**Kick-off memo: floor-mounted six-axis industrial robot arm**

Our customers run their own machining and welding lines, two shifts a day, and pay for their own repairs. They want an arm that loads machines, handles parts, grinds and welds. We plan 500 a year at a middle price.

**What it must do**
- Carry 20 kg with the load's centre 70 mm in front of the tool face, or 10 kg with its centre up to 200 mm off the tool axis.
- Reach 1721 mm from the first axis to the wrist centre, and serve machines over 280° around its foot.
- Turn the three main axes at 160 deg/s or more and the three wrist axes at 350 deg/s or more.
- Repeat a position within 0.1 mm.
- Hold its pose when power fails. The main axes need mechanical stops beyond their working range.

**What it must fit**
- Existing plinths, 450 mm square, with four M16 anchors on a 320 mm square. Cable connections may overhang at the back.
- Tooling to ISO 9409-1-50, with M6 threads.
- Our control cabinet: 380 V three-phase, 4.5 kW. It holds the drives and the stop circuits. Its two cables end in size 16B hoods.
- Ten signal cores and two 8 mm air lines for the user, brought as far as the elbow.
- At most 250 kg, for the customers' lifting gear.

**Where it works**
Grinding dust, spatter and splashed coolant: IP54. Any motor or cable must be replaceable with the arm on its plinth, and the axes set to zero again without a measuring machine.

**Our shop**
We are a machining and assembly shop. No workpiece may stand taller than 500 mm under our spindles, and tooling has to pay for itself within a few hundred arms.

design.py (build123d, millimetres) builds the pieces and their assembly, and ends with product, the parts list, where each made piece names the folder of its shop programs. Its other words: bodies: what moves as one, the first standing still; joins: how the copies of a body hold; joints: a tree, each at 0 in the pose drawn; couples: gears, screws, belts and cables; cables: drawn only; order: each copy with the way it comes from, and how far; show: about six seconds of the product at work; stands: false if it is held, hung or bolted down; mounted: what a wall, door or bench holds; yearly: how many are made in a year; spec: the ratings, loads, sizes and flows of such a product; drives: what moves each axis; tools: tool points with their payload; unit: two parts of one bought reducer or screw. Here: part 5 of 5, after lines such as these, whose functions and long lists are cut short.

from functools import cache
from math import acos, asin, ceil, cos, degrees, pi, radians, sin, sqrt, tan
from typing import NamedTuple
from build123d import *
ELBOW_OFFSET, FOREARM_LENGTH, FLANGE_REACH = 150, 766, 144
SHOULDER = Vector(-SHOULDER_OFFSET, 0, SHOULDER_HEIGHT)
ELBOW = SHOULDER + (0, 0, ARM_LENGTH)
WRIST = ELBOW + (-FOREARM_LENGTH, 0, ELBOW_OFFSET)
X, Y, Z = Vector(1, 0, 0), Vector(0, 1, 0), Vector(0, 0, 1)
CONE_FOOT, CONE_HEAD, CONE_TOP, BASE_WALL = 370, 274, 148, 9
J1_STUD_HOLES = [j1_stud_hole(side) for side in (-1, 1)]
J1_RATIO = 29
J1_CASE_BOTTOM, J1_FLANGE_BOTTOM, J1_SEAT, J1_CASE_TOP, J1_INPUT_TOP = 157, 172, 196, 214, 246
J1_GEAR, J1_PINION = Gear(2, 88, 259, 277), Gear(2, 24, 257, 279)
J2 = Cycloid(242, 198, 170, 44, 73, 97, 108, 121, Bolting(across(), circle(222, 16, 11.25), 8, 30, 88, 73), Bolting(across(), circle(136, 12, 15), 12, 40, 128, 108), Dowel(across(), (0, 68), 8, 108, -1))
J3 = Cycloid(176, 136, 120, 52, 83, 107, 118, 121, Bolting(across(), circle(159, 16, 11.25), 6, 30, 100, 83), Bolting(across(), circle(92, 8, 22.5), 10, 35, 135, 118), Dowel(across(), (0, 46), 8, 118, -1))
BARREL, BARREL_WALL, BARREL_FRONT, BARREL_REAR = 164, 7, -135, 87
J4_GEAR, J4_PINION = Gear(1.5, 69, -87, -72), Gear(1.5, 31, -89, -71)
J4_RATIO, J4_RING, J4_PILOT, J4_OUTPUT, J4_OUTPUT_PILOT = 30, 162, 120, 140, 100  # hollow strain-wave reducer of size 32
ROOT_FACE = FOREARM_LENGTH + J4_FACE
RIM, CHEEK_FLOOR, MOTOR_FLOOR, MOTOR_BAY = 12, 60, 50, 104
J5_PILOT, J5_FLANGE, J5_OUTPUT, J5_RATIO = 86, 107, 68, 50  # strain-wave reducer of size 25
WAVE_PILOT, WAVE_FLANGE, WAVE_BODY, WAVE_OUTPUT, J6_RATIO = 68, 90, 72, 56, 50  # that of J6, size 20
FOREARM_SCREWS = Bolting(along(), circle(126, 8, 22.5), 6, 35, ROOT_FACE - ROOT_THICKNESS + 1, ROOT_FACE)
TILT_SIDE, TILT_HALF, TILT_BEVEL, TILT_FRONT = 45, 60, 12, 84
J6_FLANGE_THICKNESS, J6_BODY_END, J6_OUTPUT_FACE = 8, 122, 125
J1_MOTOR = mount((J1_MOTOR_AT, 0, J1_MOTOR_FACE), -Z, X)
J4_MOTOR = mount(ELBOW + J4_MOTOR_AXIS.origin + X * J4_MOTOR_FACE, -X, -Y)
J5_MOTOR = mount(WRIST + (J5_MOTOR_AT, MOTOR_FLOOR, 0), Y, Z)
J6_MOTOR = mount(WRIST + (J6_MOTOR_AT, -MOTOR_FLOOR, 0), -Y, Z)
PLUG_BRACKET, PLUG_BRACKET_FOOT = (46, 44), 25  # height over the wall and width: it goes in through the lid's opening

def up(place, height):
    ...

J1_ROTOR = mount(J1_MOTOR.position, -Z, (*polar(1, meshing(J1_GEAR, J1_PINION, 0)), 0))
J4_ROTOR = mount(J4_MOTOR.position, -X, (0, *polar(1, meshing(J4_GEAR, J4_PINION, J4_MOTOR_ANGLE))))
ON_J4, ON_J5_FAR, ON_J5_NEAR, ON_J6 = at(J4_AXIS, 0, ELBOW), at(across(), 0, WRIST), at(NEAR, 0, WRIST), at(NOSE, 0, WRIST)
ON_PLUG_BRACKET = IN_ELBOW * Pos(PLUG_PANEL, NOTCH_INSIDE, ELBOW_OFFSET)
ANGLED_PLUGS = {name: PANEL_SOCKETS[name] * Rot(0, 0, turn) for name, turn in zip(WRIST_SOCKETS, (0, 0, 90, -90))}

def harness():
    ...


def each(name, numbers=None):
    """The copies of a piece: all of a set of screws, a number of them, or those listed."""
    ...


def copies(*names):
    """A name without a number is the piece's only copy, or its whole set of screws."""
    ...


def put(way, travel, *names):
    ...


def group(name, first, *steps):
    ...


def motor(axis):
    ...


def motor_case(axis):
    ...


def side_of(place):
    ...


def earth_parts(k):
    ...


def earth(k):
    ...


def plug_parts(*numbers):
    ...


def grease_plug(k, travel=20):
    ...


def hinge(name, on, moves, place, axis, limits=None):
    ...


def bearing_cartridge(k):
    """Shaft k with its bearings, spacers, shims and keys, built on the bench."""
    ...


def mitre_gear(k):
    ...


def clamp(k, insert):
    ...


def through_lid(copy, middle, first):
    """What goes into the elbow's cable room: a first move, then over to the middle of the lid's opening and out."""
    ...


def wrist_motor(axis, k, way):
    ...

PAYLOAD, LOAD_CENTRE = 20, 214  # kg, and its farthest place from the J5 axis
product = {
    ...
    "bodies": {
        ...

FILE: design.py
        "elbow": copies("Elbow housing", "J3 reducer case", "J3 case O-ring", "J3 case screw", "Input seal-2", *motor_case("J3"), "J3 motor screw", *motor_case("J4"), "J4 motor screw", "J4 reducer case",
                        "J4 case O-ring", "J4 case screw", "J4 seal", plug_parts(6, 7, 8), "Harness grommet", "Lead grommet", "Elbow lid", "Lid gasket", "Lid screw", each("Air union", (3, 4)), "User socket", each("Fitting nut", (3, 4, 5)),
                        each("Buffer", (3, 4)), "J3 buffer screw", earth_parts(5), "J4 motor O-ring", "Plug bracket", "Plug bracket screw", each("Socket nut", 4),
                        *(each(name, 2) for name in ("Plug bracket seal", "Wrist power socket", "Wrist encoder socket", "Wrist power plug", "Wrist encoder plug"))),
        "forearm": copies("Forearm", "Wrist fork", "Fork screw", "Wrist dowel-3", "J4 reducer output", "J4 cable tube", "Forearm dowel", "Forearm screw", "Breather", each("Wrist cover", 2), each("Cover gasket", 2), "Cover screw", *motor_case("J5"),
                          *motor_case("J6"), "Wrist motor screw", each("Motor plate", 2), each("Motor plate washer", 8), "Motor plate screw", "J5 reducer case", "J5 case screw", "J5 belt", "J6 belt",
                          "Support bearing outer ring", "Bearing retainer", "Retainer screw", earth_parts(6), "J4 tube O-ring", "Forearm grommet"),
        "tilt body": copies("Tilt body", "J5 reducer output", "J5 output screw", "Wrist dowel-1", "Trunnion", "Cross shaft seal", "Trunnion cap", "Trunnion screw", "Support bearing inner ring", each("Shaft bearing outer ring", 4),
                            each("Outer spacer", 2), each("Bearing shim", 2), "J6 carrier", "Carrier screw", "J6 bearing cap", "Bearing cap screw", "J6 reducer case", "J6 case screw", plug_parts(9, 10)),
        "flange": copies("Tool flange", "J6 reducer output", "Flange screw", "Wrist dowel-2"),
        "J1 input": copies("J1 reducer input", "J1 gear", "J1 gear screw", "J1 bearing inner ring"),
        "J1 rotor": copies("J1 motor rotor", "Large motor key-1", "J1 pinion", "J1 pinion washer", "J1 pinion screw"),
        "J2 rotor": copies("J2 motor rotor", "Large motor key-2", "J2 reducer input", "Input washer-1", "J2 input screw"),
        "J3 rotor": copies("J3 motor rotor", "Large motor key-3", "J3 reducer input", "Input washer-2", "J3 input screw"),
        "J4 input": copies("J4 reducer input", "J4 gear", "J4 gear screw"),
        "J4 rotor": copies("J4 motor rotor", "Small motor key-1", "J4 pinion", "J4 pinion washer", "J4 pinion screw"),
        "J5 input": copies("J5 reducer input", "J5 input key", "Reducer pulley", "Large pulley cap-1", "Pulley screw-4"),
        "J5 rotor": copies("J5 motor rotor", "Small motor key-2", "Motor pulley-1", "Small pulley cap-1", "Pulley screw-1"),
        "J6 rotor": copies("J6 motor rotor", "Small motor key-3", "Motor pulley-2", "Small pulley cap-2", "Pulley screw-2"),
        **{body: copies(*(f"{name}-{k}" for name in ("Mitre shaft", "Mitre gear", "Mitre key", "Shaft key", "Mitre washer", "Mitre screw", "Mitre shim", "Shim", "Inner spacer")),
                        each("Shaft bearing inner ring", (2 * k - 1, 2 * k)), *more)
           for k, body, more in ((1, "cross shaft", ("Cross pulley", "Large pulley cap-2", "Pulley screw-3")), (2, "J6 input", ("J6 reducer input", "J6 input screw")))},
    },
    "joins": [[*copies(a, b), "press"] for a, b in (
        ("J1 bearing inner ring", "J1 gear"), ("Support bearing inner ring", "Trunnion"), *((f"Shaft bearing inner ring-{k}", f"Mitre shaft-{(k + 1) // 2}") for k in range(1, 5)),
        ("J1 seal", "Turret"), ("Input seal-1", "Turret"), ("Input seal-2", "Elbow housing"), ("J4 seal", "Elbow housing"), ("Cross shaft seal", "Trunnion"), ("Harness grommet", "Elbow housing"), ("Lead grommet", "Elbow housing"), ("Turret grommet", "Turret"), ("Forearm grommet", "Wrist fork"),
        ("Dowel-1", "Base"), ("Dowel-2", "Lower arm"), ("Dowel-3", "Lower arm"), ("Forearm dowel", "Forearm"),
        ("Wrist dowel-1", "Tilt body"), ("Wrist dowel-2", "Tool flange"), ("Wrist dowel-3", "Wrist fork"), *((s, "Battery hatch") for s in each("Stand-off", 4)))]
    + [[insert, f"Harness clamp-{k}", "clamp"] for k, insert in enumerate(copies("Turret clamp insert", each("Arm clamp insert", 2), "Base clamp insert"), 1)],
    "joints": [
        hinge("J1", "base", "turret", (0, 0, CONE_TOP), Z, [-160, 160]), hinge("J2", "turret", "lower arm", SHOULDER + Y * J2.case_end, -Y, [-80, 150]),
        hinge("J3", "lower arm", "elbow", ELBOW + Y * J3.case_end, -Y, [-100, 80]), hinge("J4", "elbow", "forearm", WRIST + X * ROOT_FACE, -X, [-150, 150]),
        hinge("J5", "forearm", "tilt body", WRIST, -Y, [-110, 110]), hinge("J6", "tilt body", "flange", WRIST - X * J6_BODY_END, -X, [-360, 360]),
        hinge("J1 input", "turret", "J1 input", (0, 0, J1_INPUT_TOP), Z), hinge("J1 rotor", "turret", "J1 rotor", J1_MOTOR.position, Z),
        hinge("J2 rotor", "turret", "J2 rotor", SHOULDER, -Y), hinge("J3 rotor", "elbow", "J3 rotor", ELBOW, -Y),
        hinge("J4 input", "elbow", "J4 input", up(ON_J4, BARREL_FRONT).position, -X), hinge("J4 rotor", "elbow", "J4 rotor", J4_MOTOR.position, -X),
        hinge("J5 input", "forearm", "J5 input", WRIST + Y * CHEEK_FLOOR, -Y), hinge("J5 rotor", "forearm", "J5 rotor", J5_MOTOR.position, -Y),
        hinge("J6 input", "tilt body", "J6 input", WRIST - X * TILT_SIDE, -X), hinge("cross shaft", "tilt body", "cross shaft", WRIST - Y * TILT_SIDE, -Y),
        hinge("J6 rotor", "forearm", "J6 rotor", J6_MOTOR.position, -Y),
    ],
    "couples": [
        *({"follows": follows, "drive": axis, "ratio": ratio, "between": copies(f"{axis} reducer input", f"{axis} reducer {part}"), "unit": True} for follows, axis, ratio, part in (
            ("J1 input", "J1", -J1_RATIO, "carrier"), ("J2 rotor", "J2", J2.ratio, "carrier"), ("J3 rotor", "J3", -J3.ratio, "carrier"),
            ("J4 input", "J4", -J4_RATIO, "output"), ("J5 input", "J5", -J5_RATIO, "output"), ("J6 input", "J6", -J6_RATIO, "output"))),
        {"follows": "J1 rotor", "drive": "J1 input", "ratio": -J1_GEAR.teeth / J1_PINION.teeth, "between": copies("J1 pinion", "J1 gear")},
        {"follows": "J4 rotor", "drive": "J4 input", "ratio": -J4_GEAR.teeth / J4_PINION.teeth, "between": copies("J4 pinion", "J4 gear")},
        {"follows": "J5 rotor", "drive": "J5 input", "between": copies("Motor pulley-1", "Reducer pulley"), "belt": "J5 belt-1"},
        {"follows": "cross shaft", "drive": "J6 input", "ratio": -1, "between": each("Mitre gear", 2)},
        {"follows": "J6 rotor", "drive": "cross shaft", "between": copies("Motor pulley-2", "Cross pulley"), "belt": "J6 belt-1"},
    ],
    # Whole ratios 106, 121, 121, 67, 70 and 70; at full speed the motors turn 3300, 3750, 4030, 5030, 4670 and 6480 rpm.
    # At efficiencies of 0.75, 0.8, 0.8, 0.65, 0.68 and 0.63 the motors give 660, 1110, 520, 55, 60 and 28 N m without end; the reducers set the other ratings and the peaks.
    # The speeds are top speeds, reached for moments. The controller scales acceleration to load and reach, and so keeps the J4 bearing under its 580 N m.
    "drives": [{"joint": axis, "by": copies(*motor(axis)[:2]), "rated": rated, "peak": peak, "speed": speed, "brake": True, **({"with": "J5"} if axis == "J6" else {})} for axis, rated, peak, speed in (
        ("J1", 540, 1080, 186), ("J2", 1078, 2400, 186), ("J3", 410, 1030, 200), ("J4", 54, 100, 452), ("J5", 51, 127, 400), ("J6", 28, 73, 555))],
    "tools": [{"on": "Tool flange-1", "at": WRIST - X * FLANGE_REACH, "payload_kg": PAYLOAD}],
    "cables": harness(),
    "order": [  # the harness is drawn in before its clamps and grommets close, and the belts are tensioned before the motor plates' screws are tightened
        {"put": ["Base-1"]}, *earth(2), put(Z, 40, "J1 cable tube"), put(Z, 20, "Dowel-1"), *(put(hole.way, 20, f"J1 buffer-{k}") for k, hole in enumerate(J1_STUD_HOLES, 1)), *grease_plug(2),
        group("J1 reducer", ["J1 reducer case", "J1 reducer carrier", "J1 reducer input"], put(Z, 20, "J1 gear"), put(Z, 50, "J1 gear screw"), put(Z, 20, "J1 bearing inner ring", "J1 bearing outer ring"),
              put(Z, 110, "J1 case O-ring"), put(-Z, 10, "J1 carrier O-ring", "Drain O-ring")),
        group("turret", ["Turret"], put(-Z, 145, "J1 seal"), put(-Z, 140, "@J1 reducer"), put(-Z, 60, "J1 case screw"), put(-Y, 100, "Input seal-1"), *grease_plug(3, 100),
              put(Y, 30, each("Buffer", 2)), put(Y, 40, "J2 buffer screw")),
        put(Z, 170, "@turret"), put(-Z, 45, "J1 carrier screw"),
        group("floor plate", ["Floor plate"], put(-Z, 10, "Drain plug"), put(Z, 10, "Floor gasket")), put(-Z, 20, "@floor plate"), put(-Z, 25, "Floor plate screw"),  # the base is closed on its stand, before the arm is built up
        *grease_plug(1), *earth(3), put(Z, 20, "Turret grommet"),
        put(Z, 20, "Cable bracket"), put(Z, 20, "Bracket screw"), clamp(1, "Turret clamp insert"), put(Z, 20, "@clamp 1"), put(Z, 90, "Turret clamp screw"),
        group("J1 drive", motor("J1"), put(-Z, 60, "J1 motor O-ring"), put(side_of(J1_ROTOR), 10, "Large motor key-1"), put(-Z, 55, "J1 pinion"), put(-Z, 10, "J1 pinion washer"), put(-Z, 25, "J1 pinion screw")),
        put(Z, 70, "@J1 drive"), put(Z, 45, "J1 motor screw"),
        group("J2 reducer", ["J2 reducer case", "J2 reducer carrier", "J2 reducer input"], put(-Y, 70, "J2 case O-ring"), put(Y, 10, "Carrier O-ring-1")),
        put(Y, 80, "@J2 reducer"), put(Y, 45, "J2 case screw"),
        group("J2 drive", motor("J2"), put(Z, 10, "Large motor key-2")), put(-Y, 140, "@J2 drive"), put(-Y, 45, "J2 motor screw"), put(Y, 50, "Input washer-1"), put(Y, 50, "J2 input screw"),
        group("lower arm", ["Lower arm"], put(-Y, 20, each("Dowel", (2, 3)))), put(Y, 70, "@lower arm"), put(Y, 60, "J2 arm screw"), *grease_plug(4, 50), *earth(4),
        clamp(2, "Arm clamp insert-1"), put(Y, 20, "@clamp 2"), clamp(3, "Arm clamp insert-2"), put(Y, 20, "@clamp 3"), put(Y, 70, "Arm clamp screw"),
        group("J3 reducer", ["J3 reducer case", "J3 reducer carrier", "J3 reducer input"], put(-Y, 80, "J3 case O-ring"), put(Y, 10, "Carrier O-ring-2")),
        group("J3 drive", motor("J3"), put(X, 10, "Large motor key-3")),
        group("J4 reducer", ["J4 reducer case", "J4 reducer output", "J4 reducer input"], put(X, 20, "J4 gear"), put(X, 25, "J4 gear screw"), put(X, 70, "J4 case O-ring")),
        group("J4 drive", motor("J4"), put(-X, 35, "J4 motor O-ring"), put(side_of(J4_ROTOR), 10, "Small motor key-1"), put(-X, 35, "J4 pinion"), put(-X, 10, "J4 pinion washer"), put(-X, 25, "J4 pinion screw")),
        group("elbow lid", ["Elbow lid"], put(X, 20, each("Air union", (3, 4)), "User socket"), put(-X, 20, each("Fitting nut", (3, 4, 5)))),
        group("plug bracket", ["Plug bracket"], put(-X, 20, each("Wrist power socket", 2), each("Wrist encoder socket", 2)), put(X, 20, each("Socket nut", 4))),

        group("elbow", ["Elbow housing"], put(-Y, 100, "Input seal-2"), put(Y, 40, each("Buffer", (3, 4))), put(Y, 50, "J3 buffer screw"), put(Y, 90, "@J3 reducer"), put(Y, 45, "J3 case screw"),
              put(-X, 80, "J4 seal"), put(-X, 70, "@J4 reducer"), put(-X, 45, "J4 case screw"), put(-X, 15, "J4 tube O-ring"), put(-X, 130, "J4 cable tube"),
              through_lid("@plug bracket", ON_PLUG_BRACKET.position + Y * PLUG_BRACKET[0] / 2, []), put(-Y, 80, each("Plug bracket seal", 2)), put(-Y, 90, "Plug bracket screw"),
              *(through_lid(copy, p.position, [X * 36]) for copy, p in zip(copies(each("Wrist power plug", 2), each("Wrist encoder plug", 2)), ANGLED_PLUGS.values())),
              put(-Y, 70, "Lead grommet"), put(X, 190, "@J4 drive"), put(X, 25, "J4 motor screw"), *grease_plug(6), *grease_plug(7), *grease_plug(8), *earth(5),
              put(-Y, 140, "@J3 drive"), put(-Y, 45, "J3 motor screw"), put(Y, 55, "Input washer-2"), put(Y, 55, "J3 input screw"), put(X, 25, "Lid gasket"), put(X, 25, "@elbow lid"), put(X, 20, "Lid screw"), put(Y, 25, "Harness grommet")),
        put(-Y, 80, "@elbow"), put(Y, 50, "J3 arm screw"), *grease_plug(5, 45),
        bearing_cartridge(1), bearing_cartridge(2), group("tool flange", ["Tool flange"], put(X, 15, "Wrist dowel-2")),
        group("J6 unit", ["J6 carrier"], put(-X, 90, "@shaft 2"), put(-X, 45, "Bearing shim-2"), put(-X, 45, "J6 bearing cap"), put(-X, 50, "Bearing cap screw"), *mitre_gear(2),
              put(-X, 45, "J6 reducer case", "J6 reducer output", "J6 reducer input"), put(-X, 30, "J6 case screw"), put(-X, 60, "J6 input screw"), put(-X, 15, "@tool flange"), put(-X, 30, "Flange screw")),
        group("trunnion", ["Trunnion"], put(-Y, 20, "Support bearing inner ring", "Support bearing outer ring"), put(-Y, 55, "@shaft 1"), put(Y, 25, "Cross shaft seal"), *mitre_gear(1)),
        group("J5 reducer", ["J5 reducer case", "J5 reducer output", "J5 reducer input"], put(X, 10, "J5 input key")),
        wrist_motor("J5", 1, Y), wrist_motor("J6", 2, -Y),
        group("tilt body", ["Tilt body"], put(Y, 25, "Wrist dowel-1"), *grease_plug(9), *grease_plug(10)), group("tube", ["Forearm"], put(X, 15, "Forearm dowel")),
        group("forearm", ["Wrist fork"], put(X, 20, "Wrist dowel-3"), put(X, 30, "@tube"), put(X, 340, "Fork screw"),
              {"put": ["Forearm grommet-1"], "path": [-X * 90, -Y * 110]}, *earth(6), put(-X, 140, "@tilt body"), put(Y, 50, "@J5 reducer"), put(Y, 25, "J5 case screw"), put(-Y, 120, "J5 output screw"),
              put(-Y, 70, "@trunnion"), put(-Y, 25, "Bearing shim-1"), put(-Y, 25, "Trunnion cap"), put(-Y, 35, "Trunnion screw"), put(-Y, 25, "Bearing retainer"), put(-Y, 25, "Retainer screw"),
              put(-X, 80, "@J6 unit"), put(-X, 25, "Carrier screw"), put(Y, 140, "@J5 drive"), put(-Y, 140, "@J6 drive"),
              put(Y, 25, each("Motor plate washer", 4)), put(Y, 35, each("Motor plate screw", 4)), put(-Y, 25, each("Motor plate washer", range(5, 9))), put(-Y, 35, each("Motor plate screw", range(5, 9))),
              put(Y, 20, "Reducer pulley"), put(-Y, 25, "Cross pulley"), put(Y, 15, "J5 belt"), put(-Y, 15, "J6 belt"),
              put(Y, 10, "Small pulley cap-1", "Large pulley cap-1"), put(Y, 20, each("Pulley screw", (1, 4))), put(-Y, 10, "Small pulley cap-2", "Large pulley cap-2"), put(-Y, 20, each("Pulley screw", (2, 3)))),
        put(-X, 30, "@forearm"), put(Z, 15, "Breather"),
        *({"put": [screw], "path": [-X * 35, (0, *spot)]} for screw, spot in zip(each("Forearm screw"), FOREARM_SCREWS.spots)),
        put(-Y, 20, "Cover gasket-1"), put(-Y, 25, "Wrist cover-1"), put(-Y, 25, each("Cover screw", 6)), put(Y, 20, "Cover gasket-2"), put(Y, 25, "Wrist cover-2"), put(Y, 25, each("Cover screw", range(7, 13))),
        clamp(4, "Base clamp insert"),
        group("connector plate", ["Connector plate"], put(X, 25, "Power connector", "Signal connector"), put(X, 30, "Connector screw"), put(X, 20, each("Air union", 2)), put(-X, 20, each("Fitting nut", 2)), *earth(1),
              put(-X, 25, "Clamp shelf"), put(X, 30, "Shelf screw"), put(Z, 20, "@clamp 4"), put(Z, 70, "Base clamp screw")),
        put(X, 10, "Plate gasket"), put(X, 140, "@connector plate"), put(X, 20, "Connector plate screw"),
        group("battery hatch", ["Battery hatch"], put(Y, 15, each("Stand-off", 4)), put(-Y, 15, "Battery board"), put(-Y, 15, "Board screw")),
        put(Y, 10, "Hatch gasket"), put(Y, 45, "@battery hatch"), put(Y, 20, "Hatch screw"),
    ],
    "show": [
        {"move": {"J1": -60, "J2": 35, "J3": 10, "J5": 45}, "seconds": 1.2}, {"move": {"J2": 55, "J3": 0, "J5": 35, "J6": 90}, "seconds": 0.7}, {"move": {"J2": 10, "J3": -20, "J5": 80}, "seconds": 0.8},
        {"move": {"J1": 105, "J4": 90, "J5": -50, "J6": -180}, "seconds": 1.6}, {"move": {"J2": 45, "J3": 15, "J4": 0, "J5": 30}, "seconds": 0.9},
        {"move": {"J1": 0, "J2": 0, "J3": 0, "J5": 0, "J6": 0}, "seconds": 1.3},
    ],
    "stands": False,
    "mounted": ["Base-1"],  # on four M16 anchors
    "spec": {"grams": 210000, "volts": 380, "watts": 4500, "ip": 54, "mates": [["Tool flange-1", "PCD 50"], ["Base-1", "holes 320"]],
             "loads": [{"on": "Tool flange-1", "newtons": round(9.81 * PAYLOAD), "way": -Z, "at": WRIST - X * LOAD_CENTRE}]},
}
